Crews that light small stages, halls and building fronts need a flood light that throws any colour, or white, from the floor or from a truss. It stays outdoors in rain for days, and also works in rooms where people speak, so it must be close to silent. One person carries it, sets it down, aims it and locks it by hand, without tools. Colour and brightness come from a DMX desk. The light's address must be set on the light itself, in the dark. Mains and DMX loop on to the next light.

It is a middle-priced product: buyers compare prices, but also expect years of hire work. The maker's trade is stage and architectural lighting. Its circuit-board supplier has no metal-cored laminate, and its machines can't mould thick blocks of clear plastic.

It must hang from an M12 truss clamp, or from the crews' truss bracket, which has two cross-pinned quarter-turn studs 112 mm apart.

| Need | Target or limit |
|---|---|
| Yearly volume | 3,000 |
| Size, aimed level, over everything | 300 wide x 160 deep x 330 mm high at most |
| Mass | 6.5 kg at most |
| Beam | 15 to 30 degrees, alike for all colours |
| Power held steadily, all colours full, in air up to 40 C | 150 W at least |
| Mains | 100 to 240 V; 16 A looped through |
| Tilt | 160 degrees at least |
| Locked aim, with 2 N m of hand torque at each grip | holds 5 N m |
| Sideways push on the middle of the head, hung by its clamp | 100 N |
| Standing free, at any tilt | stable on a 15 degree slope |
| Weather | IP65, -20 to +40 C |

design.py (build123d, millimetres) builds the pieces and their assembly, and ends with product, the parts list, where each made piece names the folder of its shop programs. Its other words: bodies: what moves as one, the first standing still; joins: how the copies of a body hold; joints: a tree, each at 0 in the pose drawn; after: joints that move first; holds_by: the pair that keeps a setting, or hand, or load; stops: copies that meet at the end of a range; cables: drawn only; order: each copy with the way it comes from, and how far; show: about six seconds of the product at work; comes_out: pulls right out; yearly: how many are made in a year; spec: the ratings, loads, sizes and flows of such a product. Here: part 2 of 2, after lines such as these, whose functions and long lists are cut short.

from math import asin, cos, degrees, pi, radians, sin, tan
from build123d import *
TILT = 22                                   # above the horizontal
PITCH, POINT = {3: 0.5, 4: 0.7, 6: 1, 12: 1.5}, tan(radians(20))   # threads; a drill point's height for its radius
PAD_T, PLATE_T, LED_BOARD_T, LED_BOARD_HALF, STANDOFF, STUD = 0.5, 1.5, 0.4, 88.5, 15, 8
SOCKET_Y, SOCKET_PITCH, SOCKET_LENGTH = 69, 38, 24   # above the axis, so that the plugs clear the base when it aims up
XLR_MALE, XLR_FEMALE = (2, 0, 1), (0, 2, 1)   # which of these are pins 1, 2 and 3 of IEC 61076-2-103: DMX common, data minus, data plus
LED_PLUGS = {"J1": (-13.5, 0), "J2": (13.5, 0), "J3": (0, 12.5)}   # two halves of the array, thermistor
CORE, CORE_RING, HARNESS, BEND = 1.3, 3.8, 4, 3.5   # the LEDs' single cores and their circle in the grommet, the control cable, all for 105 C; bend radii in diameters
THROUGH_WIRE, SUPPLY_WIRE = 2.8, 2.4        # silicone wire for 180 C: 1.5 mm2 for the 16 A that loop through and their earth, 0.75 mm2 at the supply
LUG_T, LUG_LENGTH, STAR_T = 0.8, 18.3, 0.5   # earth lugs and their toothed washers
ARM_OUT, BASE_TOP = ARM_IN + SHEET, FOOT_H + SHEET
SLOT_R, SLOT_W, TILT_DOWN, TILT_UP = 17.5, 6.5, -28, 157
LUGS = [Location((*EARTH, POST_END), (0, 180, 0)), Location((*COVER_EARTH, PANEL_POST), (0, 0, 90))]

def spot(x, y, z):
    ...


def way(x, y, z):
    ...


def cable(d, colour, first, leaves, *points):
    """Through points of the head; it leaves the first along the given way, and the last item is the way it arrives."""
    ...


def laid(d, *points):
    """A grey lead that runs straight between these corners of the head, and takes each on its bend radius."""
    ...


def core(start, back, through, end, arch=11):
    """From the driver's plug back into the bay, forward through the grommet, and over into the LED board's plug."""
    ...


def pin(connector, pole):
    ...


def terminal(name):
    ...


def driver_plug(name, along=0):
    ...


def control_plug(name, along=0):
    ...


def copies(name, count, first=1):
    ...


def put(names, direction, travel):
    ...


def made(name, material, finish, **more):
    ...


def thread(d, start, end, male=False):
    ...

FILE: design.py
FORE, AFT, LEFT, RIGHT, TOP, UNDER = way(0, 0, 1), way(0, 0, -1), [-1, 0, 0], [1, 0, 0], [0, 0, 1], [0, 0, -1]
Z, X, Y = Vector(0, 0, 1), Vector(1, 0, 0), Vector(0, 1, 0)
LUG_ENDS = [tuple((at * Pos(LUG_LENGTH, 0, STAR_T + 2)).position) for at in LUGS]

SLOT_PLAY = degrees((SLOT_W - 6) / 2 / SLOT_R)
TILTS = [TILT_DOWN - TILT - SLOT_PLAY, TILT_UP - TILT + SLOT_PLAY]
CONNECTORS = ["Mains inlet-1", "Mains outlet-1", "DMX inlet-1", "DMX outlet-1"]
BLACK, STAINLESS = "#1e1e20 paint", "stainless steel"

# The LED harnesses go in before the mask, and get their plugs once they are through the grommet; the order leaves wires out
BOARD_STEPS = [{"put": ["LED plate-1"]}, put(["LED board-1"], FORE, 10)]
GLASS_STEPS = [{"put": ["Glass-1"]}, put(["Glass gasket-1"], FORE, 15)]
LAMP_STEPS = [
    {"put": ["Housing-1"]}, put(["Grommet-1"], FORE, 30), put(["Thermal pad-1"], FORE, 30), put(["@LED array"], FORE, 30),
    put(copies("Standoff", 8) + copies("Board screw", 16), FORE, 35), put(copies("Lens holder", 24), FORE, 30), put(copies("Lens", 24), FORE, 30),
    put(["Lens mask-1"], FORE, 15), put(copies("Mask screw", 8), FORE, 15), put(["@glazing"], FORE, 15),
    put(["Bezel-1"], FORE, 15), put(copies("Bezel screw", 8), FORE, 20), put(["Driver board-1"], AFT, 40), put(copies("Inner screw", 5), AFT, 45),
    put(["Toothed washer-1"], AFT, 40), put(["Earth lug-1"], AFT, 40), put(["Earth screw-1"], AFT, 45)]
COVER_STEPS = [
    {"put": ["Rear cover-1"]}, put(copies("Socket seal", 4) + ["Breather seal-1", "Keypad-1"], AFT, 20),
    put(CONNECTORS + ["Breather-1", "Display window-1"], AFT, 30), put(copies("Socket screw", 8) + copies("Window screw", 6), AFT, 15),
    put(copies("Socket cap", 4), AFT, 15), put(["Control board-1", "Supply pad-1", "Toothed washer-2", "Gasket-1"], FORE, 25),
    put(["Power supply-1", "Earth lug-2"], FORE, 25), put(copies("Inner screw", 8, 6) + ["Earth screw-2"], FORE, 45)]
HEAD_ENDS = [put(copies("Cover screw", 8), AFT, 30), put(["Friction pad-1"], LEFT, 10), put(["Friction pad-2"], RIGHT, 10)]
PIVOT_STEPS = [put([f"{name}-{k}"], side, 25) for k, side in ((1, LEFT), (2, RIGHT)) for name in ("Pivot bush", "Pivot screw", "Knob washer")]

product = {
    "name": "LED flood light",
    "yearly": 3000,
    "pieces": {
        **made("Housing", "aluminium A380", BLACK),
        **made("Bezel", "aluminium A380", BLACK),
        **made("Rear cover", "aluminium A380", BLACK),
        **made("Yoke", "structural steel S355", BLACK),
        **made("Lens mask", "aluminium 5052-H32", BLACK),
        **made("Lens", "PC", "clear"),      # an optical grade that bears sunlight
        **made("Lens holder", "PC", "white plastic"),
        **made("Wing knob", "PA6-GF30", "black plastic"),
        **made("Gasket", "silicone", "black rubber"),
        **made("Glass gasket", "silicone", "black rubber"),
        **made("Keypad", "silicone", "black rubber"),
        **made("Display window", "PC", "clear"),   # stabilised against sunlight
        **made("Thermal pad", "silicone", "grey rubber"),   # this and the next are filled to conduct 3 W/mK
        **made("Supply pad", "silicone", "grey rubber"),
        **made("Friction pad", "rubber EPDM", "black rubber"),
        **made("Rating plate", "PET", "dark grey plastic"),
        **made("Pivot bush", "stainless steel 303", STAINLESS),
        **made("Knob sleeve", "stainless steel 303", STAINLESS, folder="pivot_bush"),
        **made("LED board", "FR4", "white plastic"),
        **made("LED plate", "aluminium 1050-H14", "aluminium"),
        **made("Driver board", "FR4", "green plastic"),
        **made("Control board", "FR4", "green plastic"),
        "Glass": {"bought": "tempered glass 200 x 200 x 4, corners R15", "material": "glass", "finish": "clear", "grams": 398},
        "Power supply": {"bought": "baseplate-cooled power supply 3 x 5 inch, 100-240 V to 56 V 250 W, with mains fuse and thermal cut-out",
                         "material": "aluminium", "finish": "aluminium", "grams": 450},
        "Mains inlet": {"bought": "locking mains inlet socket 250 V 16 A, 3 poles with earth, IP65, D size", "material": "PA6", "finish": "black plastic", "grams": 18},
        "Mains outlet": {"bought": "locking mains outlet socket 250 V 16 A, 3 poles with earth, IP65, D size", "material": "PA6", "finish": "black plastic", "grams": 18},
        "DMX inlet": {"bought": "XLR panel connector, 3 pins, male, IP65, D size", "material": "PA6", "finish": "black plastic", "grams": 15},
        "DMX outlet": {"bought": "XLR panel connector, 3 pins, female, IP65, D size", "material": "PA6", "finish": "black plastic", "grams": 15},
        "Socket seal": {"bought": "flange gasket 1 mm, D size", "material": "rubber EPDM", "finish": "black rubber", "grams": 0.4},
        "Breather seal": {"bought": "flat sealing ring M12, 16 x 1", "material": "rubber EPDM", "finish": "black rubber", "grams": 0.1},
        "Grommet": {"bought": "silicone sleeved grommet 14 x 10, groove 1.5 wide, rated 180 C", "material": "silicone", "finish": "black rubber", "grams": 1},
        "Socket cap": {"bought": "rubber sealing cap, D size", "material": "rubber EPDM", "finish": "black rubber", "grams": 2},
        "Breather": {"bought": "membrane breather vent M12 x 1.5, IP67", "material": "PA6", "finish": "black plastic", "grams": 2, "threads": [thread(12, 0, -6, True)]},
        "Receptacle": {"bought": "quarter-turn receptacle, encapsulated, 30 between screws", "material": STAINLESS, "finish": "blackened steel", "grams": 25},
        "Foot": {"bought": "tapered rubber foot 18 x 9.5 with steel washer, for M4", "material": "rubber", "finish": "black rubber", "grams": 3},
        "Standoff": {"bought": "brass hexagon spacer M3 x 15 with an 8 mm stud", "material": "brass", "finish": "brass", "grams": 3.3,
                     "threads": [thread(3, 0, -STUD, True), thread(3, STANDOFF, STANDOFF - 6)]},
        "Earth lug": {"bought": "insulated earth ring lug M4 for 1.5 to 2.5 mm2", "material": "copper, tinned", "finish": "tin", "grams": 0.8},
        "Toothed washer": {"bought": "toothed lock washer DIN 6797 M4", "material": STAINLESS, "finish": STAINLESS, "grams": 0.2},
        "Knob washer": {"bought": "large washer ISO 7094 M6, 22 x 2", "material": STAINLESS, "finish": "blackened steel", "grams": 5.4},
        "Knob bolt": {"bought": "ISO4017 M6x25", "finish": STAINLESS},
        "Pivot screw": {"bought": "low head socket screw DIN 7984 M6 x 16, with locking patch", "material": STAINLESS, "finish": STAINLESS, "grams": 5,
                        "threads": [thread(6, 0, -16, True)]},
        "Bezel screw": {"bought": "ISO4762 M4x12", "finish": STAINLESS},
        "Cover screw": {"bought": "ISO4762 M3x10", "finish": STAINLESS},
        "Mask screw": {"bought": "ISO7045 M3x6", "finish": "blackened steel"},
        "Board screw": {"bought": "ISO7045 M3x8"},
        "Window screw": {"bought": "ISO7045 M3x8", "material": STAINLESS, "finish": STAINLESS},
        "Inner screw": {"bought": "ISO7045 M3x6"},
        "Socket screw": {"bought": "sealing pan head screw M3 x 8, O-ring under the head", "material": STAINLESS, "finish": STAINLESS, "grams": 0.7,
                         "threads": [thread(3, 0, -8, True)]},
        "Earth screw": {"bought": "ISO7045 M4x6"},
        "Foot screw": {"bought": "ISO7045 M4x5", "material": STAINLESS, "finish": "blackened steel"},   # set with thread lock
        "Receptacle screw": {"bought": "ISO10642 M3x10", "material": STAINLESS, "finish": "blackened steel"},
        "Receptacle nut": {"bought": "ISO10511 M3", "material": STAINLESS, "finish": "blackened steel"},
    },
    "bodies": {
        "yoke": ["Yoke-1"],
        "head": [name for step in LAMP_STEPS + BOARD_STEPS + GLASS_STEPS + COVER_STEPS + HEAD_ENDS + PIVOT_STEPS
                 for name in step["put"] if name[0] != "@"],   # the knob washers ride on their bolts
        "left knob": ["Wing knob-1", "Knob bolt-1", "Knob sleeve-1"],
        "right knob": ["Wing knob-2", "Knob bolt-2", "Knob sleeve-2"],
    },

    "joins": [["LED board-1", "LED plate-1", "glue"], ["Rating plate-1", "Yoke-1", "glue"],
              *[[name, "Housing-1", "glue"] for name in copies("Friction pad", 2)],   # self-adhesive, like the rating plate
              *[[f"Wing knob-{k}", f"Knob {insert}-{k}", "overmould"] for k in (1, 2) for insert in ("bolt", "sleeve")],
              *[[cap, name, "press"] for cap, name in zip(copies("Socket cap", 4), CONNECTORS)]],   # pulled out by hand for a plug
    "joints": [
        {"name": "tilt", "type": "hinge", "on": "yoke", "moves": "head", "at": spot(0, 0, 0), "axis": LEFT, "range": TILTS,
         "after": {"left clamp": 270, "right clamp": 270}, "holds_by": ["Friction pad-1", "Yoke-1"]},   # the right side holds and stops alike
        *[{"name": f"{name} clamp", "type": "screw", "on": "head", "moves": f"{name} knob", "at": spot(side[0] * ARM_OUT, 0, -SLOT_R), "axis": side,
           "pitch": PITCH[6], "range": [0, 12 * 360], "comes_out": True}   # a strong hand turns it once more into the pad
          for name, side in (("left", LEFT), ("right", RIGHT))],
    ],
    "stops": [{"joint": "tilt", "at": angle, "between": ["Knob bolt-1", "Yoke-1"]} for angle in TILTS],

    "cables": [
        cable(SUPPLY_WIRE, "brown", pin(0, 0), Z, (-62, 54, -27), (-73, 25, -31), (-73, -20, -31), (-58, -38, -29), terminal("live"), -Z),
        cable(SUPPLY_WIRE, "blue", pin(0, 2), Z, (-69, 56, -28), (-77, 25, -31), (-77, -25, -31), (-60, -48, -29), terminal("neutral"), -Z),
        cable(THROUGH_WIRE, "green", pin(0, 1), Z, (-68, 72, -28), (-74, 62, -39), LUG_ENDS[1], -Y),
        cable(THROUGH_WIRE, "green", pin(0, 1), Z, (-72, 68, -25), (-83, 35, -27), (-80, 4, -17), LUG_ENDS[0], X),
        cable(SUPPLY_WIRE, "green", LUG_ENDS[1], Y, (-82, 54, -41), (-82, 20, -35), (-81, -38, -32), (-61, -58, -29), terminal("earth"), -Z),
        *[cable(THROUGH_WIRE, colour, pin(0, k), Z, (pin(0, k)[0] + SOCKET_PITCH / 2, pin(0, k)[1] + 4 * k - 8, -26), pin(1, k), -Z)
          for k, colour in enumerate(("brown", "green", "blue"))],
        *[cable(1.3, colour, pin(2, XLR_MALE[k]), Z, (SOCKET_PITCH, SOCKET_Y + 8 * k - 8, -23), pin(3, XLR_FEMALE[k]), -Z)
          for k, colour in enumerate(("black", "white", "red"))],
        *[cable(1.3, colour, pin(3, XLR_FEMALE[k]), Z, (pin(3, XLR_FEMALE[k])[0], 54, -31), (60, 34 - 2 * k, -44), control_plug("J1", 2 - 2 * k), -X)
          for k, colour in enumerate(("black", "white", "red"))],
        *[cable(SUPPLY_WIRE, colour, terminal(name), Z, (60 + 3 * k, -45 - 8 * k, -28), (68 + 5 * k, -15, -22), (66 + 5 * k, 6, -18), driver_plug("J1", 5 * k - 2.5), Y)
          for k, (name, colour) in enumerate((("minus", "black"), ("plus", "red")))],
        laid(HARNESS, driver_plug("J5"), (*driver_plug("J5")[:2], -32), (-25, 39, -32), (74, 39, -32), (74, *control_plug("J2")[1:]), control_plug("J2")),
        *[core(driver_plug(a, side * y), 14 - 0.7 * y, (side * CORE_RING * cos(y * pi / 16), CORE_RING * sin(y * pi / 16)), (LED_PLUGS[b][0], y))
          for a, b, side in (("J2", "J1", -1), ("J3", "J2", 1)) for y in range(-7, 8, 2)],
        *[core(driver_plug("J4", x), 21, (x, 0), (x, LED_PLUGS["J3"][1]), 13) for x in (-1, 1)],
    ],
    "order": [
        {"put": ["Yoke-1"]}, put(copies("Foot", 4), UNDER, 15), put(copies("Foot screw", 4), UNDER, 15),
        put(["Rating plate-1"] + copies("Receptacle", 2), TOP, 20), put(copies("Receptacle screw", 4), UNDER, 20), put(copies("Receptacle nut", 4), TOP, 20),
        {"group": "LED array", "steps": BOARD_STEPS}, {"group": "glazing", "steps": GLASS_STEPS}, {"group": "back", "steps": COVER_STEPS},
        {"group": "lamp", "steps": [*LAMP_STEPS, put(["@back"], AFT, 30), *HEAD_ENDS]},
        put(["@lamp"], TOP, 150), *PIVOT_STEPS,
        *[step for k, side in ((1, LEFT), (2, RIGHT)) for step in (
            {"group": f"knob {k}", "steps": [{"put": [f"Knob sleeve-{k}"]}, put([f"Knob bolt-{k}"], side, 30), put([f"Wing knob-{k}"], side, 20)]},
            put([f"@knob {k}"], side, 25))],
    ],
    "show": [
        {"light": True, "seconds": 0.8}, {"move": {"left clamp": 270, "right clamp": 270}, "seconds": 0.8},
        {"move": {"tilt": 68}, "seconds": 1.4}, {"move": {"tilt": -35}, "seconds": 1.6}, {"move": {"tilt": 0}, "seconds": 0.8},
        {"move": {"left clamp": 0, "right clamp": 0}, "seconds": 0.8},
    ],
    "spec": {"volts": 230, "watts": 185, "ip": 65, "grams": 5500,   # with all colours full on, it holds 155 W in air of 25 C: the driver turns down above 80 C
             "loads": [{"on": "Housing-1", "newtons": 100, "way": RIGHT}, {"joint": "left clamp", "newton_metres": 2}]},
}
